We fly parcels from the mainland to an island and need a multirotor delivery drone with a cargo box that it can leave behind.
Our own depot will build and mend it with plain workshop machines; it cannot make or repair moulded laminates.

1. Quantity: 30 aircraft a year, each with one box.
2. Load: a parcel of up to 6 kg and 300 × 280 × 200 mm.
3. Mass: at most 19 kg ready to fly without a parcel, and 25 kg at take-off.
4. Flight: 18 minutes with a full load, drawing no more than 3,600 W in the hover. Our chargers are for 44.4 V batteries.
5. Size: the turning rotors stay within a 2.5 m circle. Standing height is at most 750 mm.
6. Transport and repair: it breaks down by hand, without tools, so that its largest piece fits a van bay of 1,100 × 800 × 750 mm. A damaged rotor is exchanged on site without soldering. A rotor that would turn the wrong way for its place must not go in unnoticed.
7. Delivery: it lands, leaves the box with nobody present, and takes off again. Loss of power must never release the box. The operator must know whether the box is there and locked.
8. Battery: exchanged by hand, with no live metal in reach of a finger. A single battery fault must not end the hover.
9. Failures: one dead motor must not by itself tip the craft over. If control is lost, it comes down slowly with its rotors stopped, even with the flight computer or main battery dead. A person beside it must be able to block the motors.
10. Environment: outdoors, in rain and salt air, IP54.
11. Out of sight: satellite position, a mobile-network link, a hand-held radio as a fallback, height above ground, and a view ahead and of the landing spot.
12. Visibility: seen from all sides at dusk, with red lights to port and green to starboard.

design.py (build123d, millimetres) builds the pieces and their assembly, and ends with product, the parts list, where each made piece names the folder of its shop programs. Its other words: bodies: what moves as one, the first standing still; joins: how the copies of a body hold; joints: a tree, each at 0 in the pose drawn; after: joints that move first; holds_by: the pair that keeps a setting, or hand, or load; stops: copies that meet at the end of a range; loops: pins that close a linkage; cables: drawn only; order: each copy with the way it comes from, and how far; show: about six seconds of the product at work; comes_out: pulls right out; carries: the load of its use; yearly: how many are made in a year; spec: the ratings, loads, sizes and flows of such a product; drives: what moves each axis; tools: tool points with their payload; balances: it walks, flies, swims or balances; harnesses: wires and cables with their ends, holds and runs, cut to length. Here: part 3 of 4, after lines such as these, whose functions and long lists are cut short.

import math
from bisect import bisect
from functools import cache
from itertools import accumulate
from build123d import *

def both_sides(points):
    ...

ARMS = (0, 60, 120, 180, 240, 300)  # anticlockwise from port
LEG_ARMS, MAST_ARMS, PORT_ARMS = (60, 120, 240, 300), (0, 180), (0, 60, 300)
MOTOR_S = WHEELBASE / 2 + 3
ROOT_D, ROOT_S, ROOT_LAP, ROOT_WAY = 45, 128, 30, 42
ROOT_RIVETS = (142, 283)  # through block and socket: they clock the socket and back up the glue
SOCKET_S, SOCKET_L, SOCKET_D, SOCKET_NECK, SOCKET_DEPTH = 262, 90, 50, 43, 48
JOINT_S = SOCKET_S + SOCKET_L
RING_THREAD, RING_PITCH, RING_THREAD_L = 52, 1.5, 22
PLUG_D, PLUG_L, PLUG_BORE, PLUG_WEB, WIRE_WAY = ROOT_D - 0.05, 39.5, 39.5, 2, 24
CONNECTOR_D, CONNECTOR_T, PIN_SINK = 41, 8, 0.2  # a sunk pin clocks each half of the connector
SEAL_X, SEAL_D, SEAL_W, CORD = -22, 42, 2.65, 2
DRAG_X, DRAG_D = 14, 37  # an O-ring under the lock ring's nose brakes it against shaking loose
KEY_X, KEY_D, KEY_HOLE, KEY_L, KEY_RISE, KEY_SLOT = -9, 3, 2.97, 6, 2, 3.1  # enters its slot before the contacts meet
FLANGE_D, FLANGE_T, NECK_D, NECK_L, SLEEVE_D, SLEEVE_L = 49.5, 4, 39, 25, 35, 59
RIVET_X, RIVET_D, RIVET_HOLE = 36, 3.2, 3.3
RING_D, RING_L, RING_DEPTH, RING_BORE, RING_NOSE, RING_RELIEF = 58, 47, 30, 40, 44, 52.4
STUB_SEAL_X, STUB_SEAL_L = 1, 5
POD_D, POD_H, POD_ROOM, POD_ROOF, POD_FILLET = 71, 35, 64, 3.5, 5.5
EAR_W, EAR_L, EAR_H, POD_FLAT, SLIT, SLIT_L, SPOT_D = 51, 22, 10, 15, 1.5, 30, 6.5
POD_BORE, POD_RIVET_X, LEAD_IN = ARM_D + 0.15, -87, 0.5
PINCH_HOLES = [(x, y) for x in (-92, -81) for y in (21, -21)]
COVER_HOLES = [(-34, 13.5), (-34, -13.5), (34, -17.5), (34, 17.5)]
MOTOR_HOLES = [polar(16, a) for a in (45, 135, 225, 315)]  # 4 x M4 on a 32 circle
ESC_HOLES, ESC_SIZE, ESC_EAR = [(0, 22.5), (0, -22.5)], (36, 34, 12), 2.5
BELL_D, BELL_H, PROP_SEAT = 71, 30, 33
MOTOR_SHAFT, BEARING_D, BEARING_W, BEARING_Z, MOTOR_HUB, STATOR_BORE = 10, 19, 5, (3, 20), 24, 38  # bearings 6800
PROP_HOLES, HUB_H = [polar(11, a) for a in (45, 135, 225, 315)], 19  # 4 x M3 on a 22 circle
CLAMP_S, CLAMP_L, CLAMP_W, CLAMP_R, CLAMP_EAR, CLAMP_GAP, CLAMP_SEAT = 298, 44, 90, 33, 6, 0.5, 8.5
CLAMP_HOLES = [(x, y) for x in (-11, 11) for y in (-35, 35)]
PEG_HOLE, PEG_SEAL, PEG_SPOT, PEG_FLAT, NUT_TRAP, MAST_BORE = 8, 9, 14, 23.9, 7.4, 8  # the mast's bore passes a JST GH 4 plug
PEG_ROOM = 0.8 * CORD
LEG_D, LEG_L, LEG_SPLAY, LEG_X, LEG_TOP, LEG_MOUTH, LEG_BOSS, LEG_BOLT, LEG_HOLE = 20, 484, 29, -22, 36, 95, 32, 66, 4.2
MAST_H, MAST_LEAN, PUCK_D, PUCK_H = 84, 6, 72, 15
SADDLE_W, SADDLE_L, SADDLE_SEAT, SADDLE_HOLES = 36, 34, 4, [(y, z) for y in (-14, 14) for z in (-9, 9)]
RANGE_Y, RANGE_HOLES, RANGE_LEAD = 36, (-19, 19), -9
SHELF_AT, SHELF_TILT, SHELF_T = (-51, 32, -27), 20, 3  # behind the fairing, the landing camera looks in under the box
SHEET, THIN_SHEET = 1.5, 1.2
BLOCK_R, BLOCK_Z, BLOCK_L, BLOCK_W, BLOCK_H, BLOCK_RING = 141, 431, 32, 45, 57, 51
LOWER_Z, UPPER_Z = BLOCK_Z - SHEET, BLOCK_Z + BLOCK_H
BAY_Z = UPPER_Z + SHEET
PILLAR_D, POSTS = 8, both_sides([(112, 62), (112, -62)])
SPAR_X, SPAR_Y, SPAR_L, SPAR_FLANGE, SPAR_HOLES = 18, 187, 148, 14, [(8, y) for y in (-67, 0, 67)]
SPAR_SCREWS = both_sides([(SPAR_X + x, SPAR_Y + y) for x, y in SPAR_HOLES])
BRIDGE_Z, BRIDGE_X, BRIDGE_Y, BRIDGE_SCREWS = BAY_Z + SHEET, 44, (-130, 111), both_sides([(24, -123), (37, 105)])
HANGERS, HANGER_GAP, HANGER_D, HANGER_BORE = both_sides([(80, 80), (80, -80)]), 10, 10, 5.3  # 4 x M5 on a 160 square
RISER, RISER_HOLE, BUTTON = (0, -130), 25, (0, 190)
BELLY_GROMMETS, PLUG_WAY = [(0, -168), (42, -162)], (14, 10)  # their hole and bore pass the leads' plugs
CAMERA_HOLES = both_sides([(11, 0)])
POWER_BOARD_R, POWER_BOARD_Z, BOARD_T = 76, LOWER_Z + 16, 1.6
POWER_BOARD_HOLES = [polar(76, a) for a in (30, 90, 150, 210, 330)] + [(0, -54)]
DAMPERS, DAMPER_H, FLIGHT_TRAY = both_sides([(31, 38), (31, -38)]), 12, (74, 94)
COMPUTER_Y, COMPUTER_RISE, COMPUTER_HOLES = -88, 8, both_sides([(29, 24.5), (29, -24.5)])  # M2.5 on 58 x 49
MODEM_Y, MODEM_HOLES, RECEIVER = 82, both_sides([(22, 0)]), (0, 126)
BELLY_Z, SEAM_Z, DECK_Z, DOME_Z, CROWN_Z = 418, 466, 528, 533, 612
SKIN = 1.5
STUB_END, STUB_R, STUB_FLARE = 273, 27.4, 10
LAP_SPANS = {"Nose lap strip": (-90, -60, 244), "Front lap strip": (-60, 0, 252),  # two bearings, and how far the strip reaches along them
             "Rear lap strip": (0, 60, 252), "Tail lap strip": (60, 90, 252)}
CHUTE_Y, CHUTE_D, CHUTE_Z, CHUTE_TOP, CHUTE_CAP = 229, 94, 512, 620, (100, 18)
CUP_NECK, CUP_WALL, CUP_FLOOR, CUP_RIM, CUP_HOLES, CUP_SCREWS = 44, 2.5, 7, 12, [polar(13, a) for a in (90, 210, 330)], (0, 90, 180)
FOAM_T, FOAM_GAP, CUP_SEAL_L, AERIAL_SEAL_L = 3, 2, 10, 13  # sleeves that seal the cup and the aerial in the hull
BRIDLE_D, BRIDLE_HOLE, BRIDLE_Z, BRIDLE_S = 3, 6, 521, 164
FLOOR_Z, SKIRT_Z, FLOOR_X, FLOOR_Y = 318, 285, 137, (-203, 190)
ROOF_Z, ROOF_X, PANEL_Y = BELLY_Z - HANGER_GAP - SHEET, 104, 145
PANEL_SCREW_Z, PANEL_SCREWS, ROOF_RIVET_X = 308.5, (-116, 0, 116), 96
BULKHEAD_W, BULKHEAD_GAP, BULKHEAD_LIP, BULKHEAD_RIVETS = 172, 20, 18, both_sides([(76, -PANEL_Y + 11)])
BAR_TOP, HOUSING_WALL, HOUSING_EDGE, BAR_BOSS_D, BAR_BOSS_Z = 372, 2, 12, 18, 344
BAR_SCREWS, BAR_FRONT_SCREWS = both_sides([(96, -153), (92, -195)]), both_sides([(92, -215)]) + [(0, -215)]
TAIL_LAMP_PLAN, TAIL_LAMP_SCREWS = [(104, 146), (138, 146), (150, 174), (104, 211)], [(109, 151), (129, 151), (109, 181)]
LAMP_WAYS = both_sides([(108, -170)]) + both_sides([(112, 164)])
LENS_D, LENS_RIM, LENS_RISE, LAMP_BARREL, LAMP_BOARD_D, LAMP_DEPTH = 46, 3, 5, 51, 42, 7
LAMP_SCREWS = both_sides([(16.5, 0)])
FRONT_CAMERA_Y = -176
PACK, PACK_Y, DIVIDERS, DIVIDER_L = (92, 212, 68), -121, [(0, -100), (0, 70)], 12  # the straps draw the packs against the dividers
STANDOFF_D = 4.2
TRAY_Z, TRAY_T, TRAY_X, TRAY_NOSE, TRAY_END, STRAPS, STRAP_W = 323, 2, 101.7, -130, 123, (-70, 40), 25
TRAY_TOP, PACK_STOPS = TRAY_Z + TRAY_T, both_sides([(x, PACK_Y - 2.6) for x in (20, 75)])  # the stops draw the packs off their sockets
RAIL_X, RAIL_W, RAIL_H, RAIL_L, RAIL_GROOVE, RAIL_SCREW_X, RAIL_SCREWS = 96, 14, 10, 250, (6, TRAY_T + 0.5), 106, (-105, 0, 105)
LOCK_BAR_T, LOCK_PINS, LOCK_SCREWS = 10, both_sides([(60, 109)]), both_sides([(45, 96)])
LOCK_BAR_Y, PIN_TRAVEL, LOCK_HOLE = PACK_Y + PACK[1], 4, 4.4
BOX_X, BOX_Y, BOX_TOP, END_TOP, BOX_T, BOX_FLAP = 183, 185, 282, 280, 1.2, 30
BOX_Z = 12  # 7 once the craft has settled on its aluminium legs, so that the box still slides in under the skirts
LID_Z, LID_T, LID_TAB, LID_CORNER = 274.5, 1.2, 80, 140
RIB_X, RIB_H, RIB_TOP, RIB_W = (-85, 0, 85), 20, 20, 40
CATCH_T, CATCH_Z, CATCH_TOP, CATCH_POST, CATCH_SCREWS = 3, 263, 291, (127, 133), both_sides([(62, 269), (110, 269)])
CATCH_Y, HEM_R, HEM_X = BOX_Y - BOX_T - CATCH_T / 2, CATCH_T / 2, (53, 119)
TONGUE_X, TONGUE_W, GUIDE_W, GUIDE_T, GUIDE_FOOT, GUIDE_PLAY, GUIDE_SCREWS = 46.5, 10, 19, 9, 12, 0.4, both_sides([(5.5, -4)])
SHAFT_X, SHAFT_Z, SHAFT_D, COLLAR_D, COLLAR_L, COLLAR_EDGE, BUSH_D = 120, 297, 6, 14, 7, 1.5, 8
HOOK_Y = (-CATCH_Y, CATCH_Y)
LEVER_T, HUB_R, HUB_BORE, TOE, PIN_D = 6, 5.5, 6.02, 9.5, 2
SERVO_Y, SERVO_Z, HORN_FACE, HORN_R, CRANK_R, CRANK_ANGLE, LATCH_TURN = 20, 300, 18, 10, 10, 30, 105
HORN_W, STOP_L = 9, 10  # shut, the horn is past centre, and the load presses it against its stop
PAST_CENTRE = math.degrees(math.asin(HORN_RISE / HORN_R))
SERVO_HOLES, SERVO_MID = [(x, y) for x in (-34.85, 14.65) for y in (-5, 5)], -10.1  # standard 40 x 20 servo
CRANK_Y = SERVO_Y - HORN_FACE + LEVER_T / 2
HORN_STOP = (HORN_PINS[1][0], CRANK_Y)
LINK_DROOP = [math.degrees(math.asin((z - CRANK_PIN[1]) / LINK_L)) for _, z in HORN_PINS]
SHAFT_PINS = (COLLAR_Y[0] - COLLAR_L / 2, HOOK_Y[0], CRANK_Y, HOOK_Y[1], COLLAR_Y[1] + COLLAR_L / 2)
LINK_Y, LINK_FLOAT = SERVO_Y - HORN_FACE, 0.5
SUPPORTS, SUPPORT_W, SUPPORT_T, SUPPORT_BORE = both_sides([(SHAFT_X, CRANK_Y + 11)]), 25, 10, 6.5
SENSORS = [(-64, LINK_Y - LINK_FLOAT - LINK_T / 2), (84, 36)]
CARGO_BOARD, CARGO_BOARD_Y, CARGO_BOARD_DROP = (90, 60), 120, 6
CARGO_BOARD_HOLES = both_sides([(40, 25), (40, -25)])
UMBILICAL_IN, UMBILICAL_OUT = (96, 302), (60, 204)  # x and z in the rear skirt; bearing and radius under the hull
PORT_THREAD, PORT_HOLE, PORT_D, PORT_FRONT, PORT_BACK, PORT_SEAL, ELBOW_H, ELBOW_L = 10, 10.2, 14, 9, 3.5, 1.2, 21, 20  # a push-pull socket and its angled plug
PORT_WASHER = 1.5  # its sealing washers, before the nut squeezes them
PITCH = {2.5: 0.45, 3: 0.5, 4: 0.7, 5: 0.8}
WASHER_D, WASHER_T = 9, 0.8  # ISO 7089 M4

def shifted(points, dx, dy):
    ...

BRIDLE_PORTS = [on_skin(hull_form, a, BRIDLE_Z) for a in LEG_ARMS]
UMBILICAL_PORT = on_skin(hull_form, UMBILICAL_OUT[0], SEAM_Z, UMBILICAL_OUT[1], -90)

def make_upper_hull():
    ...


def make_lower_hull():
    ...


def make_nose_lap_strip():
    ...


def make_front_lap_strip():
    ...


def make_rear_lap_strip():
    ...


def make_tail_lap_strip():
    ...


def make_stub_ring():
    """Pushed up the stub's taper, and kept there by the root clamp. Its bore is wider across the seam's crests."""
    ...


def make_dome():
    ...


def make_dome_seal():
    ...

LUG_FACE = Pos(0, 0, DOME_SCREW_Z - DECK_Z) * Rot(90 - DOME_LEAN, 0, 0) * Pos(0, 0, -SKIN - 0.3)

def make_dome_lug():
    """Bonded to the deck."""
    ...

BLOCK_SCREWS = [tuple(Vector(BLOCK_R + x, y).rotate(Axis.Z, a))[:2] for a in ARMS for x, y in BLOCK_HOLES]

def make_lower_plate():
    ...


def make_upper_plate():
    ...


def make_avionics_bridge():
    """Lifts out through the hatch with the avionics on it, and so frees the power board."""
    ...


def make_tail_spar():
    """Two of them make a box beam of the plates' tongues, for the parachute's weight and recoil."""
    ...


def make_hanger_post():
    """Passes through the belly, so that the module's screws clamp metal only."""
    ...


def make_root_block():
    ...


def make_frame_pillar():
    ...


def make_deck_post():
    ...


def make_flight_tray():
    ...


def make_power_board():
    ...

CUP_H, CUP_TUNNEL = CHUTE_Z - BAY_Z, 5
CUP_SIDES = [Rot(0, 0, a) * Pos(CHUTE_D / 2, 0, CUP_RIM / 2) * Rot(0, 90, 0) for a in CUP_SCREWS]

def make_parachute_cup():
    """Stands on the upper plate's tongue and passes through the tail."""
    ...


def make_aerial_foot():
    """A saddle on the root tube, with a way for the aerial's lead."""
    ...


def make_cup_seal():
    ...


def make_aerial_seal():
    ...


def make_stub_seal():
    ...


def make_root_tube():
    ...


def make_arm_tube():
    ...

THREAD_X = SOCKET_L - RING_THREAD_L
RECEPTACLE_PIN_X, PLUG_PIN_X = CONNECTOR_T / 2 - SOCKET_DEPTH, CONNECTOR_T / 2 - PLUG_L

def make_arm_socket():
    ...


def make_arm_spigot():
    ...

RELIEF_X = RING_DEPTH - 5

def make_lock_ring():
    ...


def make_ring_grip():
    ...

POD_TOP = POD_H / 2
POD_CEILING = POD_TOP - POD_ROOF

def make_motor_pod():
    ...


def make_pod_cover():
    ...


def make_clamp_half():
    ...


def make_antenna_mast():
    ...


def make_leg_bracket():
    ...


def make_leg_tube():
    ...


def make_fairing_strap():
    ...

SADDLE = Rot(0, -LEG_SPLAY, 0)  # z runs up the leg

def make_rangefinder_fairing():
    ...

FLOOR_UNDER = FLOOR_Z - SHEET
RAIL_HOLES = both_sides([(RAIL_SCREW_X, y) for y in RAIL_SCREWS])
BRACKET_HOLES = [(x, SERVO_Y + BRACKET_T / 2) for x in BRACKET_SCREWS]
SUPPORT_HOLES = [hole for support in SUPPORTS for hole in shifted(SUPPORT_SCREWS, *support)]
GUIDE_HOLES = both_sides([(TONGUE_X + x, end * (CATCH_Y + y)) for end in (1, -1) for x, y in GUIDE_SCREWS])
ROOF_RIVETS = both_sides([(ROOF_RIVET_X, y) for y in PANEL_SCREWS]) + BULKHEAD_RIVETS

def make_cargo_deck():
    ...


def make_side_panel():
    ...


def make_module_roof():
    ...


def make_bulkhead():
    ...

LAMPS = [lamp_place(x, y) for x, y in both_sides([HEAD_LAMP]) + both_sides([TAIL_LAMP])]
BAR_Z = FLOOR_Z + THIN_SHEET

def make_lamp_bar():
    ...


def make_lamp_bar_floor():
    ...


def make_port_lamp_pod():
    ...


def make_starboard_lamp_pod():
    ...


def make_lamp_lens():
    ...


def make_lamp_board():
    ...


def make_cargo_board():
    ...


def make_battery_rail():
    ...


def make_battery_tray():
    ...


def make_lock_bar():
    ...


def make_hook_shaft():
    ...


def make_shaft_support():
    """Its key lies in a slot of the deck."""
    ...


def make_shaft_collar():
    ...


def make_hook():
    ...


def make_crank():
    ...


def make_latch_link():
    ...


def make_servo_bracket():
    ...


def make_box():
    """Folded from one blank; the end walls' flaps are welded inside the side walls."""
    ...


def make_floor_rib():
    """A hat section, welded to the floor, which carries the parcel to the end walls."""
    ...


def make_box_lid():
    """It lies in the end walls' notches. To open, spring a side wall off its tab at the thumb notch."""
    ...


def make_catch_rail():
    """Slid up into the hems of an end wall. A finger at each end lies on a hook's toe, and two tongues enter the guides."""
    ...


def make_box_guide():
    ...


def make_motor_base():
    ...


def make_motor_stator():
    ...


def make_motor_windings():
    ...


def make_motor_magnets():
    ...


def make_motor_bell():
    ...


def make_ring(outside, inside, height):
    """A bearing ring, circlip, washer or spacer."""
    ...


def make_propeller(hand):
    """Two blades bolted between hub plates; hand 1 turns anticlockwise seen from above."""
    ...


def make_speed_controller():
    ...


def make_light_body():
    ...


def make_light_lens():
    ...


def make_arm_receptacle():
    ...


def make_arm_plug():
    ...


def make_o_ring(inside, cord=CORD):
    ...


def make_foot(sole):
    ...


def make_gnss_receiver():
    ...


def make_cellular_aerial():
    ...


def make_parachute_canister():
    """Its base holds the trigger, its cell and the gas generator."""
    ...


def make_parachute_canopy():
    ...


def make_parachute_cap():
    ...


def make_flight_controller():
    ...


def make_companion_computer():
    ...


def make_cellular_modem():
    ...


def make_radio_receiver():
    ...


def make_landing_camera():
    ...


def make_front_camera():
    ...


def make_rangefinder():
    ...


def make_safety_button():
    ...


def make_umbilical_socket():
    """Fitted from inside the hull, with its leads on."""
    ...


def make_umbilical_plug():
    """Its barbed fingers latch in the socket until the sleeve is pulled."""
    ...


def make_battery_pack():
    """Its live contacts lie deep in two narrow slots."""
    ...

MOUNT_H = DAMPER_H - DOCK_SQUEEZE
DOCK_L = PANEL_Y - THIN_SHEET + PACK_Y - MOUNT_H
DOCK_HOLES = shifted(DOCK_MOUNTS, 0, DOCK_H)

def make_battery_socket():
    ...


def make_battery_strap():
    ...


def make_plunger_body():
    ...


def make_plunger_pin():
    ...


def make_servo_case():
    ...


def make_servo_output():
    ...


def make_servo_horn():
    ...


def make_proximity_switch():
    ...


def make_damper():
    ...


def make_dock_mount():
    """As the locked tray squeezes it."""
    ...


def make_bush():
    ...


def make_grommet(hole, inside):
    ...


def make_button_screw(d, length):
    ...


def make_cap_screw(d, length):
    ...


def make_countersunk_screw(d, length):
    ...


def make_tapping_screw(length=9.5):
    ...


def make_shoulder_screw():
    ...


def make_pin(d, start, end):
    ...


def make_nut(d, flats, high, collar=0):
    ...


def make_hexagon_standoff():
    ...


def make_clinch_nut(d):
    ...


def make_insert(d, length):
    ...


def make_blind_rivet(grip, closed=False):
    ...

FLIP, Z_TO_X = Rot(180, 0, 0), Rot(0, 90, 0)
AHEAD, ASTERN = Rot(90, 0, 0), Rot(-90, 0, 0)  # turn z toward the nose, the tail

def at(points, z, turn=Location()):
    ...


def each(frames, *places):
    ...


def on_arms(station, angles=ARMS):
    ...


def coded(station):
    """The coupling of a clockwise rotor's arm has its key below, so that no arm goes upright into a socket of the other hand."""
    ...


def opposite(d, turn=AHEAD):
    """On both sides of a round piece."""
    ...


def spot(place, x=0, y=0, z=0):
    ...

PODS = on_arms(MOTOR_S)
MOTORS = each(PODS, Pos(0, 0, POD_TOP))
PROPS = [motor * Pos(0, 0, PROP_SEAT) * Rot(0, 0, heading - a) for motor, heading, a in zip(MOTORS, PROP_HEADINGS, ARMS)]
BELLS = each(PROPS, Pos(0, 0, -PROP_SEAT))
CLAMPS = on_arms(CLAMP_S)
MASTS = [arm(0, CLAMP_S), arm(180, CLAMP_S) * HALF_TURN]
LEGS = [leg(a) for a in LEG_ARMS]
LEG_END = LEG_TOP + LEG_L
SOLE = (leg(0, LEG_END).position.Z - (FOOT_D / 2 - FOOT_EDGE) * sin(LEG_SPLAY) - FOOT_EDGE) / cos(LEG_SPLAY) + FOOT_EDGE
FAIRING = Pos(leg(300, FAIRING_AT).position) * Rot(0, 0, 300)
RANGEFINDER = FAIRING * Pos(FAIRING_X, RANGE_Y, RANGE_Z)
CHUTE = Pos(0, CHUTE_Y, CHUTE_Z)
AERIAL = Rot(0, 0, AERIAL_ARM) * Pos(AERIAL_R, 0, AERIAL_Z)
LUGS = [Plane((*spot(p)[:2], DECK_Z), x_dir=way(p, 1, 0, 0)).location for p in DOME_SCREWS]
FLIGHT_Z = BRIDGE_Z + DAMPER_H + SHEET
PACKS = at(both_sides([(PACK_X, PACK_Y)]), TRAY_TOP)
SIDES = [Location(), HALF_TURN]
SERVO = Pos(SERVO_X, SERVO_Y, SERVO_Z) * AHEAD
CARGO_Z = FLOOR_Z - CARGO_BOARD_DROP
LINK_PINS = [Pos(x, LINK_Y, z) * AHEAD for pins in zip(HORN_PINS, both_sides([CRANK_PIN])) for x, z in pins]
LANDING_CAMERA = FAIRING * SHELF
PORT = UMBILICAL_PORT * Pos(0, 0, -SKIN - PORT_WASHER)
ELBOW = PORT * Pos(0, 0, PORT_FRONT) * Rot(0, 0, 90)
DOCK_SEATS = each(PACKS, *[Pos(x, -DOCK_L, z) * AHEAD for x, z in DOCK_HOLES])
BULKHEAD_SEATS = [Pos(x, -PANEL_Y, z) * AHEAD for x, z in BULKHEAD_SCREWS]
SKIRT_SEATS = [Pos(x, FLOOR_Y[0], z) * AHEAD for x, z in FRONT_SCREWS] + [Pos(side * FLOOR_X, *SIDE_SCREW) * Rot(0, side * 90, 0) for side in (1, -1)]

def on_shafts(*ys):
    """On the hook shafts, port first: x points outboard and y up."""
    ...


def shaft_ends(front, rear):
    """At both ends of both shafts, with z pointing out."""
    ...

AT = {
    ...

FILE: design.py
    "Root block": [Rot(0, 0, a) * Pos(BLOCK_R, 0, BLOCK_Z + BLOCK_H / 2) for a in ARMS],
    "Frame pillar": at(POSTS, BLOCK_Z),
    "Tail spar": [Pos(0, SPAR_Y, BLOCK_Z) * side * Pos(SPAR_X, 0, 0) for side in SIDES],
    "Spar nut": at(SPAR_SCREWS, UPPER_Z - THIN_SHEET, FLIP),
    "Spar rivet": at(SPAR_SCREWS, LOWER_Z, FLIP),
    "Lower frame screw": at(BLOCK_SCREWS, LOWER_Z, FLIP),
    "Belly standoff": at(POSTS, LOWER_Z, FLIP),
    "Belly washer": at(POSTS, BELLY_Z, FLIP),
    "Belly screw": at(POSTS, BELLY_Z - WASHER_T, FLIP),
    "Upper frame screw": at(BLOCK_SCREWS + SPAR_SCREWS, BAY_Z),
    "Post stud": at(POSTS, BAY_Z + 7),
    "Deck post": at(POSTS, BAY_Z),
    "Deck washer": at(POSTS, DECK_Z),
    "Deck screw": at(POSTS, DECK_Z + WASHER_T),
    "Upper hull": [Pos(0, 0, SEAM_Z)],
    "Lower hull": [Pos(0, 0, SEAM_Z)],
    **{name: [Pos(0, 0, SEAM_Z) * Rot(0, over, 0) * Rot(0, 0, 90 + (start + end) / 2) for over in (0, 180)] for name, (start, end, _) in LAP_SPANS.items()},
    "Stub ring": [Rot(0, 0, a) * Pos(STUB_END, 0, SEAM_Z) for a in ARMS],
    "Bridle grommet": BRIDLE_PORTS,
    "Dome": [Pos(0, 0, DOME_Z)],
    "Dome seal": [Pos(0, 0, DECK_Z)],
    "Dome lug": LUGS,
    "Dome insert": each(LUGS, LUG_FACE),
    "Dome washer": each(LUGS, LUG_FACE * Pos(0, 0, SKIN)),
    "Dome screw": each(LUGS, LUG_FACE * Pos(0, 0, SKIN + 1.5)),
    "Hanger nut": at(HANGERS, BLOCK_Z),
    "Hanger post": at(HANGERS, BELLY_Z - HANGER_GAP),
    "Hanger grommet": at(HANGERS, BELLY_Z + SKIN),
    "Hanger screw": at(HANGERS, ROOF_Z, FLIP),
    "Riser grommet": at([RISER], BELLY_Z + SKIN) + at([RISER], ROOF_Z + SHEET) + at([RISER], BLOCK_Z),
    "Belly grommet": at(BELLY_GROMMETS, BELLY_Z + SKIN),
    "Cable grommet": [Pos(UMBILICAL_IN[0], FLOOR_Y[1], UMBILICAL_IN[1]) * ASTERN, *at(LAMP_WAYS, FLOOR_Z)],
    "Umbilical socket": [PORT],
    "Umbilical seal": [UMBILICAL_PORT * Pos(0, 0, PORT_SEAL - PORT_WASHER), UMBILICAL_PORT * Pos(0, 0, -SKIN) * FLIP],
    "Umbilical nut": [UMBILICAL_PORT * Pos(0, 0, PORT_SEAL)],
    "Umbilical plug": [ELBOW],
    # avionics
    "Power board": [Pos(0, 0, POWER_BOARD_Z)],
    "Power board standoff": at(POWER_BOARD_HOLES, LOWER_Z),
    "Power board screw": at(POWER_BOARD_HOLES, POWER_BOARD_Z + BOARD_T),
    "Avionics bridge": [Pos(0, 0, BAY_Z)],
    "Bridge nut": at(BRIDGE_SCREWS, UPPER_Z, FLIP),
    "Bridge screw": at(BRIDGE_SCREWS, BRIDGE_Z),
    "Damper": at(DAMPERS, BRIDGE_Z),
    "Damper screw": at(DAMPERS, BAY_Z, FLIP) + at(DAMPERS, FLIGHT_Z),
    "Flight tray": [Pos(0, 0, BRIDGE_Z + DAMPER_H)],
    "Flight controller": [Pos(0, 0, FLIGHT_Z)],
    "Companion computer": [Pos(0, COMPUTER_Y, BAY_Z + COMPUTER_RISE)],
    "Computer standoff": at(shifted(COMPUTER_HOLES, 0, COMPUTER_Y), BAY_Z),
    "Computer screw": at(shifted(COMPUTER_HOLES, 0, COMPUTER_Y), BAY_Z + COMPUTER_RISE + BOARD_T),
    "Cellular modem": [Pos(0, MODEM_Y, BRIDGE_Z)],
    "Modem screw": at(shifted(MODEM_HOLES, 0, MODEM_Y), BAY_Z, FLIP),
    "Radio receiver": at([RECEIVER], BAY_Z),
    "Safety button": at([BUTTON], BELLY_Z, FLIP),
    "Button nut": at([BUTTON], BELLY_Z + SKIN),
    "Aerial foot": [AERIAL],
    "Aerial seal": [AERIAL * Pos(0, 0, -AERIAL_SEAL_L - 4)],
    "Cellular aerial": [AERIAL],
    "Parachute cup": [Pos(0, CHUTE_Y, BAY_Z)],
    "Cup nut": at(shifted(CUP_HOLES, 0, CHUTE_Y), UPPER_Z, FLIP),
    "Cup seal": [Pos(0, CHUTE_Y, BAY_Z + CUP_TUNNEL)],
    "Cup washer": at(shifted(CUP_HOLES, 0, CHUTE_Y), BAY_Z + CUP_FLOOR),
    "Cup screw": at(shifted(CUP_HOLES, 0, CHUTE_Y), BAY_Z + CUP_FLOOR + WASHER_T),
    "Parachute canister": [CHUTE],
    "Parachute canopy": [CHUTE],
    "Parachute cap": [CHUTE],
    "Canister screw": [CHUTE * side * Pos(0, 0, CUP_WALL) for side in CUP_SIDES],
    # arms
    "Root tube": on_arms(ROOT_S),
    "Arm socket": coded(SOCKET_S),
    "Block rivet": each(on_arms(ROOT_RIVETS[0]), *opposite(BLOCK_RING)),
    "Socket rivet": each(on_arms(ROOT_RIVETS[1]), *opposite(SOCKET_D)),
    "Stub seal": each(on_arms(SOCKET_S + STUB_SEAL_X), Z_TO_X),
    "Receptacle pin": each(coded(JOINT_S + RECEPTACLE_PIN_X), Pos(0, 0, SOCKET_D / 2 - PIN_SINK - KEY_L)),
    "Arm receptacle": coded(JOINT_S - SOCKET_DEPTH),
    "Plug pin": each(coded(JOINT_S + PLUG_PIN_X), Pos(0, 0, PLUG_D / 2 - PIN_SINK - KEY_L)),
    "Arm plug": coded(JOINT_S - PLUG_L),
    "Arm spigot": coded(JOINT_S),
    "Spigot seal": each(on_arms(JOINT_S + SEAL_X), Z_TO_X),
    "Drag ring": each(on_arms(JOINT_S + DRAG_X), Z_TO_X),
    "Key pin": each(coded(JOINT_S + KEY_X), Pos(0, 0, ROOT_D / 2 + KEY_RISE - KEY_L)),
    "Arm rivet": each(on_arms(JOINT_S + RIVET_X), *opposite(SLEEVE_D)),
    "Lock ring": on_arms(JOINT_S + FLANGE_T - RING_DEPTH),
    "Ring grip": on_arms(JOINT_S + FLANGE_T - RING_DEPTH + 0.5),
    "Arm tube": on_arms(JOINT_S + FLANGE_T),
    "Motor pod": PODS,
    "Pinch screw": each(PODS, *at(PINCH_HOLES, EAR_H / 2)),
    "Pod rivet": each(on_arms(MOTOR_S + POD_RIVET_X), *opposite(POD_H, Location())),
    "Pod cover": each(PODS, Pos(0, 0, -POD_TOP - THIN_SHEET)),
    "Cover screw": each(PODS, *at(COVER_HOLES, -POD_TOP - THIN_SHEET, FLIP)),
    "Speed controller": PODS,
    "Controller screw": each(PODS, *at(ESC_HOLES, POD_CEILING - ESC_EAR, FLIP)),
    "Navigation light": PODS,
    "Red lens": on_arms(MOTOR_S, PORT_ARMS),
    "Green lens": on_arms(MOTOR_S, [a for a in ARMS if a not in PORT_ARMS]),
    "Motor base": MOTORS,
    "Motor stator": MOTORS,
    "Motor windings": MOTORS,
    "Motor bell": BELLS,
    "Motor magnets": BELLS,
    "Bearing outer ring": each(MOTORS, *[Pos(0, 0, z) for z in BEARING_Z]),
    "Bearing inner ring": each(MOTORS, *[Pos(0, 0, z) for z in BEARING_Z]),
    "Motor circlip": each(MOTORS, Pos(0, 0, BEARING_Z[0] - 1)),
    "Motor screw": each(PODS, *at(MOTOR_HOLES, POD_CEILING, FLIP)),
    "Propeller CCW": PROPS[::2],
    "Propeller CW": PROPS[1::2],
    "Hub screw": each(PROPS, *at(PROP_HOLES, HUB_H)),
    # clamps and legs
    "Peg seal": each(each(CLAMPS, Location(), FLIP), Pos(0, 0, PEG_FLAT + PEG_ROOM / 2)),
    "Clamp half": on_arms(CLAMP_S, LEG_ARMS) + each(MASTS, FLIP),
    "Antenna mast": MASTS,
    "GNSS receiver": each(MASTS, Pos(0, MAST_LEAN, MAST_H)),
    "Leg bracket": on_arms(CLAMP_S, LEG_ARMS),
    "Clamp washer": each(each(CLAMPS, Location(), FLIP), *[Pos(x, y, CLAMP_SEAT) * Rot(0, 0, math.copysign(90, y)) for x, y in CLAMP_HOLES]),
    "Clamp screw": each(CLAMPS, *at(CLAMP_HOLES, CLAMP_SEAT + WASHER_T)),
    "Clamp nut": each(CLAMPS, *at(CLAMP_HOLES, -CLAMP_SEAT - WASHER_T, FLIP * Rot(0, 0, 30))),
    "Leg tube": each(LEGS, Pos(LEG_TOP, 0, 0)),
    "Leg bolt": each(LEGS, Pos(LEG_BOLT, 0, 0) * AHEAD * Pos(0, 0, LEG_BOSS / 2)),
    "Leg nut": each(LEGS, Pos(LEG_BOLT, 0, 0) * ASTERN * Pos(0, 0, LEG_BOSS / 2)),
    "Foot": each(LEGS, Pos(LEG_END, 0, 0)),
    "Rangefinder fairing": [FAIRING],
    "Fairing strap": [FAIRING * SADDLE],
    "Strap screw": [FAIRING * SADDLE * Pos(SADDLE_SEAT, y, z) * Z_TO_X for y, z in SADDLE_HOLES],
    "Rangefinder": [RANGEFINDER],
    "Rangefinder screw": each([RANGEFINDER], *at([(0, y) for y in RANGE_HOLES], -2.5, FLIP)),
    "Landing camera": [LANDING_CAMERA],
    "Landing camera screw": each([LANDING_CAMERA], *at(CAMERA_HOLES, -SHELF_T, FLIP)),
    # module
    "Cargo deck": [Pos(0, 0, SKIRT_Z)],
    "Side panel": each(SIDES, Pos(0, 0, FLOOR_Z)),
    "Panel nut": each(SIDES, *[Pos(FLOOR_X - SHEET, y, PANEL_SCREW_Z) * Z_TO_X * FLIP for y in PANEL_SCREWS]),
    "Panel screw": each(SIDES, *[Pos(FLOOR_X + THIN_SHEET, y, PANEL_SCREW_Z) * Z_TO_X for y in PANEL_SCREWS]),
    "Skirt nut": each(SKIRT_SEATS, Pos(0, 0, -SHEET) * FLIP),
    "Skirt screw": SKIRT_SEATS,
    "Module roof": [Pos(0, 0, ROOF_Z)],
    "Roof rivet": at(ROOF_RIVETS, ROOF_Z + SHEET),
    "Bulkhead": [Pos(0, -PANEL_Y, FLOOR_Z)],
    "Bulkhead rivet": at(BULKHEAD_RIVETS, FLOOR_UNDER, FLIP),
    "Bulkhead nut": each(BULKHEAD_SEATS, Pos(0, 0, -THIN_SHEET) * FLIP),
    "Bulkhead screw": BULKHEAD_SEATS,
    "Lamp bar": [Pos(0, 0, BAR_Z)],
    "Lamp bar floor": [Pos(0, 0, FLOOR_Z)],
    "Floor screw": at(BAR_FRONT_SCREWS, FLOOR_Z, FLIP),
    "Port lamp pod": [Pos(0, 0, FLOOR_Z)],
    "Starboard lamp pod": [Pos(0, 0, FLOOR_Z)],
    "Housing screw": at(BAR_SCREWS + both_sides(TAIL_LAMP_SCREWS), FLOOR_UNDER, FLIP),
    "Lamp board": each(LAMPS, Pos(0, 0, -LAMP_DEPTH)),
    "Lamp screw": each(LAMPS, *at(LAMP_SCREWS, BOARD_T - LAMP_DEPTH)),
    "Lamp lens": each(LAMPS, Pos(0, 0, -2)),
    "Front camera": [Pos(0, FRONT_CAMERA_Y, BAR_TOP)],
    "Front camera screw": at(shifted(CAMERA_HOLES, 0, FRONT_CAMERA_Y), BAR_TOP - HOUSING_WALL, FLIP),
    "Cargo board": [Pos(0, CARGO_BOARD_Y, CARGO_Z) * FLIP],
    "Cargo board standoff": at(shifted(CARGO_BOARD_HOLES, 0, CARGO_BOARD_Y), FLOOR_Z, FLIP),
    "Cargo board screw": at(shifted(CARGO_BOARD_HOLES, 0, CARGO_BOARD_Y), CARGO_Z - BOARD_T, FLIP),

    # battery
    "Battery rail": each(SIDES, Pos(RAIL_X, 0, FLOOR_Z)),
    "Rail screw": at(RAIL_HOLES, FLOOR_UNDER, FLIP),
    "Battery socket": PACKS,
    "Dock mount": DOCK_SEATS,
    "Socket screw": each(DOCK_SEATS, Pos(0, 0, MOUNT_H + THIN_SHEET)),
    "Battery tray": [Pos(0, 0, TRAY_Z)],
    "Pack stop": at(PACK_STOPS, TRAY_Z),
    "Pack divider": at(DIVIDERS, TRAY_Z),
    "Battery pack": PACKS,
    "Battery strap": at([(0, y) for y in STRAPS], TRAY_Z),
    "Lock bar": [Pos(0, LOCK_BAR_Y, TRAY_TOP)],
    "Lock bar screw": at(LOCK_SCREWS, TRAY_Z, FLIP),
    "Plunger body": at(LOCK_PINS, TRAY_TOP + LOCK_BAR_T),  # screwed home on thread lock
    "Plunger pin": at(LOCK_PINS, TRAY_TOP + LOCK_BAR_T),
    # latch
    "Hook shaft": at(both_sides([(SHAFT_X, 0)]), SHAFT_Z, Z_TO_X),
    "Shaft bush": shaft_ends(*FLOOR_Y),
    "Shaft support": at(SUPPORTS, SHAFT_Z),
    "Support screw": at(SUPPORT_HOLES, FLOOR_Z),
    "Shaft collar": shaft_ends(SHAFT_PINS[0], SHAFT_PINS[-1]),
    "Hook": on_shafts(*HOOK_Y),
    "Crank": on_shafts(CRANK_Y),
    "Spring pin": each(on_shafts(*SHAFT_PINS), Z_TO_X * FLIP),
    "Latch link": [pin * Pos(0, 0, LINK_FLOAT) * Rot(0, 0, turn) for pin, turn in zip(LINK_PINS[::2], (-LINK_DROOP[0], 180 + LINK_DROOP[1]))],
    "Link screw": LINK_PINS,
    "Servo bracket": [SERVO],
    "Bracket screw": at(BRACKET_HOLES, FLOOR_Z),
    "Servo case": [SERVO],
    "Servo output": [SERVO],
    "Servo horn": [SERVO * Rot(0, 0, -PAST_CENTRE)],
    "Horn stop": at([HORN_STOP], FLOOR_UNDER, FLIP),
    "Stop screw": at([HORN_STOP], FLOOR_Z),
    "Servo screw": each([SERVO], *at(SERVO_HOLES, 2.5)),
    "Proximity switch": at(SENSORS, FLOOR_UNDER),
    "Switch screw": at(SENSORS, FLOOR_Z),
    "Box guide": each(SIDES, *at(both_sides([(TONGUE_X, CATCH_Y)]), SKIRT_Z)),
    "Guide screw": at(GUIDE_HOLES, FLOOR_Z),
    # box
    "Box": [Pos(0, 0, BOX_Z)],
    "Box lid": [Pos(0, 0, LID_Z)],
    "Floor rib": at([(x, 0) for x in RIB_X], BOX_Z + BOX_T),
    "Catch rail": each(SIDES, Pos(0, CATCH_Y + CATCH_T / 2, CATCH_Z) * AHEAD),
    "Catch screw": each(SIDES, *[Pos(x, CATCH_Y - HEM_R - BOX_T, z) * AHEAD for x, z in CATCH_SCREWS]),
}

if __name__ == "__main__":
    assembly = Compound(children=[
        *[p * make_lower_plate() for p in AT["Lower plate"]],  # Lower plate
        *[p * make_upper_plate() for p in AT["Upper plate"]],  # Upper plate
        *[p * make_root_block() for p in AT["Root block"]],  # Root block
        *[p * make_frame_pillar() for p in AT["Frame pillar"]],  # Frame pillar
        *[p * make_tail_spar() for p in AT["Tail spar"]],  # Tail spar
        *[p * make_clinch_nut(4) for p in AT["Spar nut"]],  # Spar nut
        *[p * make_blind_rivet(SHEET + THIN_SHEET) for p in AT["Spar rivet"]],  # Spar rivet
        *[p * make_button_screw(4, 8) for p in AT["Lower frame screw"]],  # Lower frame screw
        *[p * make_hexagon_standoff() for p in AT["Belly standoff"]],  # Belly standoff
        *[p * make_ring(WASHER_D, 4.3, WASHER_T) for p in AT["Belly washer"]],  # Belly washer
        *[p * make_button_screw(4, 8) for p in AT["Belly screw"]],  # Belly screw
        *[p * make_button_screw(4, 8) for p in AT["Upper frame screw"]],  # Upper frame screw
        *[p * make_pin(4, -16, 0) for p in AT["Post stud"]],  # Post stud
        *[p * make_deck_post() for p in AT["Deck post"]],  # Deck post
        *[p * make_ring(WASHER_D, 4.3, WASHER_T) for p in AT["Deck washer"]],  # Deck washer
        *[p * make_button_screw(4, 10) for p in AT["Deck screw"]],  # Deck screw
        *[p * make_upper_hull() for p in AT["Upper hull"]],  # Upper hull
        *[p * make_lower_hull() for p in AT["Lower hull"]],  # Lower hull
        *[p * make_nose_lap_strip() for p in AT["Nose lap strip"]],  # Nose lap strip
        *[p * make_front_lap_strip() for p in AT["Front lap strip"]],  # Front lap strip
        *[p * make_rear_lap_strip() for p in AT["Rear lap strip"]],  # Rear lap strip
        *[p * make_tail_lap_strip() for p in AT["Tail lap strip"]],  # Tail lap strip
        *[p * make_stub_ring() for p in AT["Stub ring"]],  # Stub ring
        *[p * make_grommet(BRIDLE_HOLE, BRIDLE_D) for p in AT["Bridle grommet"]],  # Bridle grommet
        *[p * make_dome() for p in AT["Dome"]],  # Dome
        *[p * make_dome_seal() for p in AT["Dome seal"]],  # Dome seal
        *[p * make_dome_lug() for p in AT["Dome lug"]],  # Dome lug
        *[p * make_insert(4, 6) for p in AT["Dome insert"]],  # Dome insert
        *[p * make_ring(9, 4, 1.5) for p in AT["Dome washer"]],  # Dome washer
        *[p * make_cap_screw(4, 10) for p in AT["Dome screw"]],  # Dome screw
        *[p * make_clinch_nut(5) for p in AT["Hanger nut"]],  # Hanger nut
        *[p * make_hanger_post() for p in AT["Hanger post"]],  # Hanger post
        *[p * make_grommet(14, 10) for p in AT["Hanger grommet"]],  # Hanger grommet
        *[p * make_button_screw(5, 30) for p in AT["Hanger screw"]],  # Hanger screw
        *[p * make_grommet(RISER_HOLE, 19) for p in AT["Riser grommet"]],  # Riser grommet
        *[p * make_grommet(*PLUG_WAY) for p in AT["Belly grommet"]],  # Belly grommet
        *[p * make_grommet(8, 5) for p in AT["Cable grommet"]],  # Cable grommet
        *[p * make_umbilical_socket() for p in AT["Umbilical socket"]],  # Umbilical socket
        *[p * make_ring(PORT_D, PORT_THREAD, PORT_WASHER) for p in AT["Umbilical seal"]],  # Umbilical seal
        *[p * make_nut(PORT_THREAD, PORT_D - 1, 2.5) for p in AT["Umbilical nut"]],  # Umbilical nut
        *[p * make_umbilical_plug() for p in AT["Umbilical plug"]],  # Umbilical plug
        *[p * make_power_board() for p in AT["Power board"]],  # Power board
        *[p * make_ring(STANDOFF_D, 3, POWER_BOARD_Z - LOWER_Z) for p in AT["Power board standoff"]],  # Power board standoff
        *[p * make_button_screw(3, 6) for p in AT["Power board screw"]],  # Power board screw
        *[p * make_avionics_bridge() for p in AT["Avionics bridge"]],  # Avionics bridge
        *[p * make_clinch_nut(3) for p in AT["Bridge nut"]],  # Bridge nut
        *[p * make_button_screw(3, 6) for p in AT["Bridge screw"]],  # Bridge screw
        *[p * make_damper() for p in AT["Damper"]],  # Damper
        *[p * make_button_screw(3, 6) for p in AT["Damper screw"]],  # Damper screw
        *[p * make_flight_tray() for p in AT["Flight tray"]],  # Flight tray
        *[p * make_flight_controller() for p in AT["Flight controller"]],  # Flight controller
        *[p * make_companion_computer() for p in AT["Companion computer"]],  # Companion computer
        *[p * make_ring(STANDOFF_D, 2.5, COMPUTER_RISE) for p in AT["Computer standoff"]],  # Computer standoff
        *[p * make_button_screw(2.5, 6) for p in AT["Computer screw"]],  # Computer screw
        *[p * make_cellular_modem() for p in AT["Cellular modem"]],  # Cellular modem
        *[p * make_button_screw(3, 6) for p in AT["Modem screw"]],  # Modem screw
        *[p * make_radio_receiver() for p in AT["Radio receiver"]],  # Radio receiver
        *[p * make_safety_button() for p in AT["Safety button"]],  # Safety button
        *[p * make_nut(12, 14, 2) for p in AT["Button nut"]],  # Button nut
        *[p * make_aerial_foot() for p in AT["Aerial foot"]],  # Aerial foot
        *[p * make_aerial_seal() for p in AT["Aerial seal"]],  # Aerial seal
        *[p * make_cellular_aerial() for p in AT["Cellular aerial"]],  # Cellular aerial
        *[p * make_parachute_cup() for p in AT["Parachute cup"]],  # Parachute cup
        *[p * make_clinch_nut(4) for p in AT["Cup nut"]],  # Cup nut
        *[p * make_cup_seal() for p in AT["Cup seal"]],  # Cup seal
        *[p * make_ring(WASHER_D, 4.3, WASHER_T) for p in AT["Cup washer"]],  # Cup washer
        *[p * make_button_screw(4, 12) for p in AT["Cup screw"]],  # Cup screw
        *[p * make_parachute_canister() for p in AT["Parachute canister"]],  # Parachute canister
        *[p * make_parachute_canopy() for p in AT["Parachute canopy"]],  # Parachute canopy
        *[p * make_parachute_cap() for p in AT["Parachute cap"]],  # Parachute cap
        *[p * make_button_screw(3, 8) for p in AT["Canister screw"]],  # Canister screw
        *[p * make_root_tube() for p in AT["Root tube"]],  # Root tube
        *[p * make_arm_socket() for p in AT["Arm socket"]],  # Arm socket
        *[p * make_blind_rivet(4.2, True) for p in AT["Block rivet"]],  # Block rivet
        *[p * make_blind_rivet(3.7, True) for p in AT["Socket rivet"]],  # Socket rivet
        *[p * make_stub_seal() for p in AT["Stub seal"]],  # Stub seal
        *[p * make_pin(KEY_D, 0, KEY_L) for p in AT["Receptacle pin"]],  # Receptacle pin
        *[p * make_arm_receptacle() for p in AT["Arm receptacle"]],  # Arm receptacle
        *[p * make_pin(KEY_D, 0, KEY_L) for p in AT["Plug pin"]],  # Plug pin
        *[p * make_arm_plug() for p in AT["Arm plug"]],  # Arm plug
        *[p * make_arm_spigot() for p in AT["Arm spigot"]],  # Arm spigot
        *[p * make_o_ring(SEAL_D) for p in AT["Spigot seal"]],  # Spigot seal
        *[p * make_o_ring(DRAG_D) for p in AT["Drag ring"]],  # Drag ring
        *[p * make_pin(KEY_D, 0, KEY_L) for p in AT["Key pin"]],  # Key pin
        *[p * make_blind_rivet(3.7, True) for p in AT["Arm rivet"]],  # Arm rivet
        *[p * make_lock_ring() for p in AT["Lock ring"]],  # Lock ring
        *[p * make_ring_grip() for p in AT["Ring grip"]],  # Ring grip
        *[p * make_arm_tube() for p in AT["Arm tube"]],  # Arm tube
        *[p * make_motor_pod() for p in AT["Motor pod"]],  # Motor pod
        *[p * make_cap_screw(3, 12) for p in AT["Pinch screw"]],  # Pinch screw
        *[p * make_blind_rivet(3.7, True) for p in AT["Pod rivet"]],  # Pod rivet
        *[p * make_pod_cover() for p in AT["Pod cover"]],  # Pod cover
        *[p * make_button_screw(3, 6) for p in AT["Cover screw"]],  # Cover screw
        *[p * make_speed_controller() for p in AT["Speed controller"]],  # Speed controller
        *[p * make_button_screw(3, 6) for p in AT["Controller screw"]],  # Controller screw
        *[p * make_light_body() for p in AT["Navigation light"]],  # Navigation light
        *[p * make_light_lens() for p in AT["Red lens"]],  # Red lens
        *[p * make_light_lens() for p in AT["Green lens"]],  # Green lens
        *[p * make_motor_base() for p in AT["Motor base"]],  # Motor base
        *[p * make_motor_stator() for p in AT["Motor stator"]],  # Motor stator
        *[p * make_motor_windings() for p in AT["Motor windings"]],  # Motor windings
        *[p * make_motor_bell() for p in AT["Motor bell"]],  # Motor bell
        *[p * make_motor_magnets() for p in AT["Motor magnets"]],  # Motor magnets
        *[p * make_ring(BEARING_D, 13.3, BEARING_W) for p in AT["Bearing outer ring"]],  # Bearing outer ring
        *[p * make_ring(12.9, MOTOR_SHAFT, BEARING_W) for p in AT["Bearing inner ring"]],  # Bearing inner ring
        *[p * make_ring(12.8, 9.6, 1) for p in AT["Motor circlip"]],  # Motor circlip
        *[p * make_countersunk_screw(4, 8) for p in AT["Motor screw"]],  # Motor screw
        *[p * make_propeller(1) for p in AT["Propeller CCW"]],  # Propeller CCW
        *[p * make_propeller(-1) for p in AT["Propeller CW"]],  # Propeller CW
        *[p * make_cap_screw(3, 25) for p in AT["Hub screw"]],  # Hub screw
        *[p * make_o_ring(PEG_SEAL) for p in AT["Peg seal"]],  # Peg seal
        *[p * make_clamp_half() for p in AT["Clamp half"]],  # Clamp half
        *[p * make_antenna_mast() for p in AT["Antenna mast"]],  # Antenna mast
        *[p * make_gnss_receiver() for p in AT["GNSS receiver"]],  # GNSS receiver
        *[p * make_leg_bracket() for p in AT["Leg bracket"]],  # Leg bracket
        *[p * make_ring(WASHER_D, 4.3, WASHER_T) for p in AT["Clamp washer"]],  # Clamp washer
        *[p * make_cap_screw(4, 25) for p in AT["Clamp screw"]],  # Clamp screw
        *[p * make_nut(4, 7, 3.2, 1.8) for p in AT["Clamp nut"]],  # Clamp nut
        *[p * make_leg_tube() for p in AT["Leg tube"]],  # Leg tube
        *[p * make_button_screw(4, 40) for p in AT["Leg bolt"]],  # Leg bolt
        *[p * make_nut(4, 7, 3.2, 1.8) for p in AT["Leg nut"]],  # Leg nut
        *[p * make_foot(SOLE) for p in AT["Foot"]],  # Foot
        *[p * make_rangefinder_fairing() for p in AT["Rangefinder fairing"]],  # Rangefinder fairing
        *[p * make_fairing_strap() for p in AT["Fairing strap"]],  # Fairing strap
        *[p * make_tapping_screw(13) for p in AT["Strap screw"]],  # Strap screw
        *[p * make_rangefinder() for p in AT["Rangefinder"]],  # Rangefinder
        *[p * make_tapping_screw() for p in AT["Rangefinder screw"]],  # Rangefinder screw
        *[p * make_landing_camera() for p in AT["Landing camera"]],  # Landing camera
        *[p * make_button_screw(3, 8) for p in AT["Landing camera screw"]],  # Landing camera screw
        *[p * make_cargo_deck() for p in AT["Cargo deck"]],  # Cargo deck
        *[p * make_side_panel() for p in AT["Side panel"]],  # Side panel
        *[p * make_clinch_nut(3) for p in AT["Panel nut"]],  # Panel nut
        *[p * make_button_screw(3, 6) for p in AT["Panel screw"]],  # Panel screw
        *[p * make_clinch_nut(3) for p in AT["Skirt nut"]],  # Skirt nut
        *[p * make_button_screw(3, 6) for p in AT["Skirt screw"]],  # Skirt screw
        *[p * make_module_roof() for p in AT["Module roof"]],  # Module roof
        *[p * make_blind_rivet(SHEET + THIN_SHEET) for p in AT["Roof rivet"]],  # Roof rivet
        *[p * make_bulkhead() for p in AT["Bulkhead"]],  # Bulkhead
        *[p * make_blind_rivet(SHEET + THIN_SHEET) for p in AT["Bulkhead rivet"]],  # Bulkhead rivet
        *[p * make_clinch_nut(3) for p in AT["Bulkhead nut"]],  # Bulkhead nut
        *[p * make_button_screw(3, 6) for p in AT["Bulkhead screw"]],  # Bulkhead screw
        *[p * make_lamp_bar() for p in AT["Lamp bar"]],  # Lamp bar
        *[p * make_lamp_bar_floor() for p in AT["Lamp bar floor"]],  # Lamp bar floor
        *[p * make_tapping_screw() for p in AT["Floor screw"]],  # Floor screw
        *[p * make_port_lamp_pod() for p in AT["Port lamp pod"]],  # Port lamp pod
        *[p * make_starboard_lamp_pod() for p in AT["Starboard lamp pod"]],  # Starboard lamp pod
        *[p * make_tapping_screw() for p in AT["Housing screw"]],  # Housing screw
        *[p * make_lamp_board() for p in AT["Lamp board"]],  # Lamp board
        *[p * make_tapping_screw() for p in AT["Lamp screw"]],  # Lamp screw
        *[p * make_lamp_lens() for p in AT["Lamp lens"]],  # Lamp lens
        *[p * make_front_camera() for p in AT["Front camera"]],  # Front camera
        *[p * make_button_screw(3, 6) for p in AT["Front camera screw"]],  # Front camera screw
        *[p * make_cargo_board() for p in AT["Cargo board"]],  # Cargo board
        *[p * make_ring(STANDOFF_D, 3, CARGO_BOARD_DROP) for p in AT["Cargo board standoff"]],  # Cargo board standoff
        *[p * make_button_screw(3, 6) for p in AT["Cargo board screw"]],  # Cargo board screw
        *[p * make_battery_rail() for p in AT["Battery rail"]],  # Battery rail
        *[p * make_tapping_screw() for p in AT["Rail screw"]],  # Rail screw
        *[p * make_battery_socket() for p in AT["Battery socket"]],  # Battery socket
        *[p * make_dock_mount() for p in AT["Dock mount"]],  # Dock mount
        *[p * make_button_screw(3, 6) for p in AT["Socket screw"]],  # Socket screw
        *[p * make_battery_tray() for p in AT["Battery tray"]],  # Battery tray
        *[p * make_ring(STANDOFF_D, 3, 6) for p in AT["Pack stop"]],  # Pack stop
        *[p * make_ring(STANDOFF_D, 3, DIVIDER_L) for p in AT["Pack divider"]],  # Pack divider
        *[p * make_battery_pack() for p in AT["Battery pack"]],  # Battery pack
        *[p * make_battery_strap() for p in AT["Battery strap"]],  # Battery strap
        *[p * make_lock_bar() for p in AT["Lock bar"]],  # Lock bar
        *[p * make_button_screw(3, 8) for p in AT["Lock bar screw"]],  # Lock bar screw
        *[p * make_plunger_body() for p in AT["Plunger body"]],  # Plunger body
        *[p * make_plunger_pin() for p in AT["Plunger pin"]],  # Plunger pin
        *[p * make_hook_shaft() for p in AT["Hook shaft"]],  # Hook shaft
        *[p * make_bush() for p in AT["Shaft bush"]],  # Shaft bush
        *[p * make_shaft_support() for p in AT["Shaft support"]],  # Shaft support
        *[p * make_tapping_screw() for p in AT["Support screw"]],  # Support screw
        *[p * make_shaft_collar() for p in AT["Shaft collar"]],  # Shaft collar
        *[p * make_hook() for p in AT["Hook"]],  # Hook
        *[p * make_crank() for p in AT["Crank"]],  # Crank
        *[p * make_pin(PIN_D, -5, 5) for p in AT["Spring pin"]],  # Spring pin
        *[p * make_latch_link() for p in AT["Latch link"]],  # Latch link
        *[p * make_shoulder_screw() for p in AT["Link screw"]],  # Link screw
        *[p * make_servo_bracket() for p in AT["Servo bracket"]],  # Servo bracket
        *[p * make_tapping_screw() for p in AT["Bracket screw"]],  # Bracket screw
        *[p * make_servo_case() for p in AT["Servo case"]],  # Servo case
        *[p * make_servo_output() for p in AT["Servo output"]],  # Servo output
        *[p * make_servo_horn() for p in AT["Servo horn"]],  # Servo horn
        *[p * make_ring(6, 3, STOP_L) for p in AT["Horn stop"]],  # Horn stop
        *[p * make_button_screw(3, 6) for p in AT["Stop screw"]],  # Stop screw
        *[p * make_tapping_screw() for p in AT["Servo screw"]],  # Servo screw
        *[p * make_proximity_switch() for p in AT["Proximity switch"]],  # Proximity switch
        *[p * make_button_screw(3, 6) for p in AT["Switch screw"]],  # Switch screw
        *[p * make_box_guide() for p in AT["Box guide"]],  # Box guide
        *[p * make_tapping_screw() for p in AT["Guide screw"]],  # Guide screw
        *[p * make_box() for p in AT["Box"]],  # Box
        *[p * make_box_lid() for p in AT["Box lid"]],  # Box lid
        *[p * make_floor_rib() for p in AT["Floor rib"]],  # Floor rib
        *[p * make_catch_rail() for p in AT["Catch rail"]],  # Catch rail
        *[p * make_button_screw(3, 4) for p in AT["Catch screw"]],  # Catch screw
    ])

# ================================================================ pieces

ALLOY, SHEET_ALLOY, ANODISED, BLACK, WHITE = "aluminium 6061-T6", "aluminium 5052-H32", "black anodised", "black plastic", "#f2f3f8 plastic"
MOTOR = "brushless outrunner motor 6218, 150 KV, 44.4 V, 2400 W, sensorless, shaft 10"
SERVO_UNIT = "sealed digital servo, 40 x 20 case, steel gears, 270 deg, 7.4 V, 3.2 N m"
LIGHT = "LED navigation light 5 V 1 W"
ARM_CONNECTOR = "blind-mate connector, 2 x 60 A + 2 signal pins"
PARACHUTE = "ballistic parachute for 30 kg, with its own trigger and motor-cut output"
UMBILICAL_CONNECTOR = "sealed push-pull connector, size 0, 6 pins, 125 V 2.5 A"
M3, TAPPING = "ISO7380 M3x6", "TAPPING 2.9x9.5"


def made(material, finish, *names, **more):
    return {name: {"folder": name.lower().replace(" ", "_"), "material": material, "finish": finish, **more} for name in names}


def standard(size, *names, finish="stainless steel"):
    return {name: {"bought": size, "material": "stainless steel 316", "finish": finish} for name in names}


def locked(size, *names, **more):
    """Screws that are bought with a locking patch to DIN 267-28: a liquid lock would crack the ASA."""
    return standard(size + " with nylon patch", *names, **more)


def unit(sold_as, material, finish, grams, **more):
    return {"bought": sold_as, "material": material, "finish": finish, "grams": grams, **more}


def threads(d, places, start, end, male=False, pitch=None):
    return [{"male": male, "d": d, "pitch": pitch or PITCH[d], "from": spot(p, z=start), "to": spot(p, z=end)} for p in places]


PIECES = {
    **made(ALLOY, ANODISED, "Lower plate", "Upper plate", "Root block", "Frame pillar", "Deck post", "Flight tray", "Root tube", "Arm spigot", "Arm tube",
           "Leg tube", "Motor pod", "Module roof", "Battery tray", "Lock bar", "Hook", "Crank", "Latch link", "Avionics bridge", "Hanger post"),
    **made(ALLOY, ANODISED, "Arm socket", threads=threads(RING_THREAD, [Z_TO_X], THREAD_X, SOCKET_L, True, RING_PITCH)),
    **made(ALLOY, ANODISED, "Lock ring", threads=threads(RING_THREAD, [Z_TO_X], 0, RELIEF_X, False, RING_PITCH)),
    **made(SHEET_ALLOY, ANODISED, "Pod cover", "Cargo deck", "Side panel", "Bulkhead", "Lamp bar floor", "Tail spar"),
    **made(ALLOY, "red anodised", "Catch rail"),
    **made("stainless steel 316", "stainless steel", "Hook shaft", "Shaft collar"),
    **made("ASA", WHITE, "Upper hull", "Lower hull", "Dome", "Dome lug", "Aerial foot", "Stub ring", *LAP_SPANS),
    **made("ASA", BLACK, "Clamp half", "Antenna mast", "Leg bracket", "Rangefinder fairing", "Fairing strap", "Parachute cup", "Lamp bar", "Port lamp pod",
           "Starboard lamp pod", "Servo bracket", "Box guide"),
    **made("acetal (POM)", BLACK, "Battery rail", "Shaft support"),
    **made("acrylic", "clear", "Lamp lens"),
    **made("foam", "#303032 rubber", "Ring grip"),
    **made("foam", "black rubber", "Dome seal", "Cup seal", "Stub seal"),
    **made("foam", "#e8e8ec rubber", "Aerial seal"),
    **made("PP", "#d01c18 plastic", "Box", "Box lid", flexible=True),
    **made("PP", "#d01c18 plastic", "Floor rib"),
    **made("FR4", "green", "Power board", "Cargo board"),
    **made("FR4", "white", "Lamp board"),
    "Motor base": unit(MOTOR, "aluminium", ANODISED, 32, threads=threads(4, at(MOTOR_HOLES, 0), 0, 6)),
    "Motor stator": unit(MOTOR, "silicon steel", "#8fa35a paint", 130),
    "Motor windings": unit(MOTOR, "copper", "copper", 60),
    "Motor bell": unit(MOTOR, "aluminium and steel", ANODISED, 75, threads=threads(3, at(PROP_HOLES, PROP_SEAT), 0, -7)),
    "Motor magnets": unit(MOTOR, "neodymium magnet", "nickel", 48),
    "Motor circlip": unit(MOTOR, "stainless steel", "stainless steel", 0.4),
    "Bearing outer ring": unit(MOTOR, "stainless steel", "stainless steel", 3.5),
    "Bearing inner ring": unit(MOTOR, "stainless steel", "stainless steel", 2),
    "Propeller CCW": unit("propeller 24 x 8 inch, CCW, with hub", "PA6, carbon-filled", "#26262a plastic", 92),
    "Propeller CW": unit("propeller 24 x 8 inch, CW, with hub", "PA6, carbon-filled", "#26262a plastic", 92),
    "Speed controller": unit("brushless speed controller (ESC) 80 A, 12S, potted, with 5 V lamp output", "epoxy", BLACK, 50),
    "Navigation light": unit(LIGHT, "PC", BLACK, 5),
    "Red lens": unit(LIGHT, "PC", "#ff3838 plastic", 2),
    "Green lens": unit(LIGHT, "PC", "#30f0b0 plastic", 2),
    "Arm receptacle": unit(ARM_CONNECTOR + ", receptacle", "PBT", BLACK, 14),
    "Arm plug": unit(ARM_CONNECTOR + ", plug", "PBT", BLACK, 12),
    "Foot": unit("rubber ferrule for 20 mm tube", "rubber EPDM", "black rubber", 12),
    "GNSS receiver": unit("GNSS receiver with compass, CAN, 5 V 0.5 W", "ASA", WHITE, 49),
    "Cellular aerial": unit("LTE antenna 24 x 150 with coax lead", "glass fibre", WHITE, 55),
    "Parachute canister": unit(PARACHUTE, "carbon fibre", "#3c3c44 plastic", 560, threads=threads(3, CUP_SIDES, 0, -7)),
    "Parachute canopy": unit(PARACHUTE, "fabric", "orange fabric", 380),
    "Parachute cap": unit(PARACHUTE, "ASA", "#f5c400 plastic", 30),
    "Flight controller": unit("flight controller with IMU and barometer, 5 V 3 W", "PC", "#e8791c plastic", 75),
    "Companion computer": unit("single-board computer 85 x 56, 5 V 5 W", "FR4", "green", 55),
    "Cellular modem": unit("LTE modem, USB, 5 V 2 W", "aluminium", "grey anodised", 40, threads=threads(3, at(MODEM_HOLES, 0), 0, 6)),
    "Radio receiver": unit("radio control receiver 2.4 GHz, 5 V 0.3 W", "PC", BLACK, 10),
    "Landing camera": unit("USB camera, 90 degree lens, IP67, 5 V 1 W", "PC", BLACK, 14, threads=threads(3, at(CAMERA_HOLES, 0), 0, 6)),
    "Front camera": unit("USB camera, IP67, 5 V 1 W", "PC", BLACK, 45, threads=threads(3, at(CAMERA_HOLES, 0), 0, 6)),
    "Rangefinder": unit("laser rangefinder 12 m, 5 V 0.7 W", "PC", BLACK, 6),
    "Safety button": unit("panel push button 12 mm, latching, sealed, 2 A", "stainless steel", "stainless steel", 8, threads=threads(12, [Pos()], 0, -10, True, 0.75)),
    "Button nut": unit("panel nut M12 x 0.75", "stainless steel", "stainless steel", 1, threads=threads(12, [Pos()], 0, 2, False, 0.75)),
    "Proximity switch": unit("optical proximity switch with background suppression, range set from 2 to 50 mm, 5 to 12 V, open collector", "PBT", BLACK, 5,
                             threads=threads(3, [Pos()], 0, -6)),
    "Damper": unit("rubber buffer mount 9 x 12 M3, two tapped holes", "silicone", "#3a6fd0 rubber", 2, threads=threads(3, [Pos(), Pos(0, 0, DAMPER_H) * FLIP], 0, 5.2)),
    "Dock mount": unit("rubber buffer mount 9 x 12 M3, stud 6 mm and tapped hole, 12 N/mm", "silicone", "#3a6fd0 rubber", 2,
                       threads=threads(3, [Pos()], 0, -6, True) + threads(3, [Pos()], MOUNT_H, MOUNT_H - 5.2)),
    "Battery pack": unit("semi-solid lithium battery pack 12S 44.4 V 15 Ah in a hard case, keyed recessed contacts, with protection (BMS) for parallel use, "
                         "100 A slow fuse and thermistor", "lithium cells in PC-ABS", "#202226 plastic", 2750),
    "Battery socket": unit("battery blade connector, 2 poles, 60 V 120 A, anti-spark, with guide pins", "PBT", BLACK, 35,
                           threads=threads(3, [Pos(x, -DOCK_L, z) * AHEAD for x, z in DOCK_HOLES], 0, -7)),
    "Umbilical socket": unit(UMBILICAL_CONNECTOR + ", panel socket", "nickel-plated brass", "nickel", 7,
                             threads=threads(PORT_THREAD, [Pos()], 0, PORT_FRONT, True, 0.75)),
    "Umbilical plug": unit(UMBILICAL_CONNECTOR + ", angled cable plug", "nickel-plated brass", "nickel", 16),
    "Umbilical nut": unit("panel nut M10 x 0.75", "stainless steel", "stainless steel", 1.3, threads=threads(PORT_THREAD, [Pos()], 0, 2.5, False, 0.75)),
    "Umbilical seal": unit("sealing washer 10 x 14 x 1.5", "rubber EPDM", "black rubber", 0.1),
    "Belly standoff": unit("male-female hexagon standoff M4 x 10 + 8, 7 across flats, stainless, with nylon patch", "stainless steel", "stainless steel", 3.4,
                           threads=threads(4, [Pos()], 0, -8, True) + threads(4, [Pos()], 10, 2)),
    "Battery strap": unit("hook-and-loop strap 25 x 600", "fabric", "black fabric", 12, flexible=True),
    "Plunger body": unit("index plunger M8x1, pin 4, travel 4, with rest position", "stainless steel", "stainless steel", 6, threads=threads(8, [Pos()], -1, -15, True, 1)),
    "Plunger pin": unit("index plunger M8x1, pin 4, travel 4, with rest position", "stainless steel", "black", 6),
    "Servo case": unit(SERVO_UNIT, "pa6, glass-filled", BLACK, 63.8),
    "Servo output": unit(SERVO_UNIT, "stainless steel", "stainless steel", 1.2),
    "Servo horn": unit(SERVO_UNIT, "aluminium", "red anodised", 3, threads=threads(3, at(both_sides([(HORN_R, 0)]), HORN_FACE), 0, -6)),
    "Shaft bush": unit("flanged plain bush 6 x 8 x 4, flange 12, plastic", "filled pa6 with solid lubricant", "dark grey plastic", 0.22),
    "Spring pin": unit("stainless roll pin 2 x 10", "stainless spring steel 301", "stainless steel", 0.15),
    "Link screw": unit("shoulder screw 4 x 6, M3, with nylon patch", "stainless steel", "stainless steel", 1.7, threads=threads(3, [Pos()], 0, -7, True)),
    "Horn stop": unit("aluminium round spacer M3 x 10, threaded, outside 6", "aluminium", ANODISED, 0.6, threads=threads(3, [Pos()], 0, STOP_L)),
    # Grommets are folded to pass their holes
    **dict.fromkeys(("Hanger grommet", "Belly grommet"),
                    unit("rubber grommet for a 14 mm hole, 14 x 10, 1.5 mm panel", "rubber EPDM", "black rubber", 0.8, flexible=True)),
    "Bridle grommet": unit("rubber grommet for a 6 mm hole, 6 x 3, 1.5 mm panel", "silicone", "#e8e8ec rubber", 0.3, flexible=True),
    "Riser grommet": unit("rubber grommet for a 25 mm hole, 25 x 19, 1.5 mm panel", "rubber EPDM", "black rubber", 3, flexible=True),
    "Cable grommet": unit("rubber grommet for an 8 mm hole, 8 x 5, 1.5 mm panel", "rubber EPDM", "black rubber", 0.4, flexible=True),
    **dict.fromkeys(("Roof rivet", "Bulkhead rivet", "Spar rivet"),
                    unit("blind rivet 3.2 x 6, dome, aluminium, grip 1.5 to 3.5", "aluminium AlMg3.5", "aluminium", 0.3, set=True)),
    **dict.fromkeys(("Arm rivet", "Block rivet", "Socket rivet", "Pod rivet"),
                    unit("blind rivet 3.2 x 9.5, closed end, dome, aluminium, grip 3.5 to 5", "aluminium AlMg3.5", "aluminium", 0.4, set=True)),
    "Peg seal": {"bought": "ORING 9x2", "material": "rubber EPDM"},
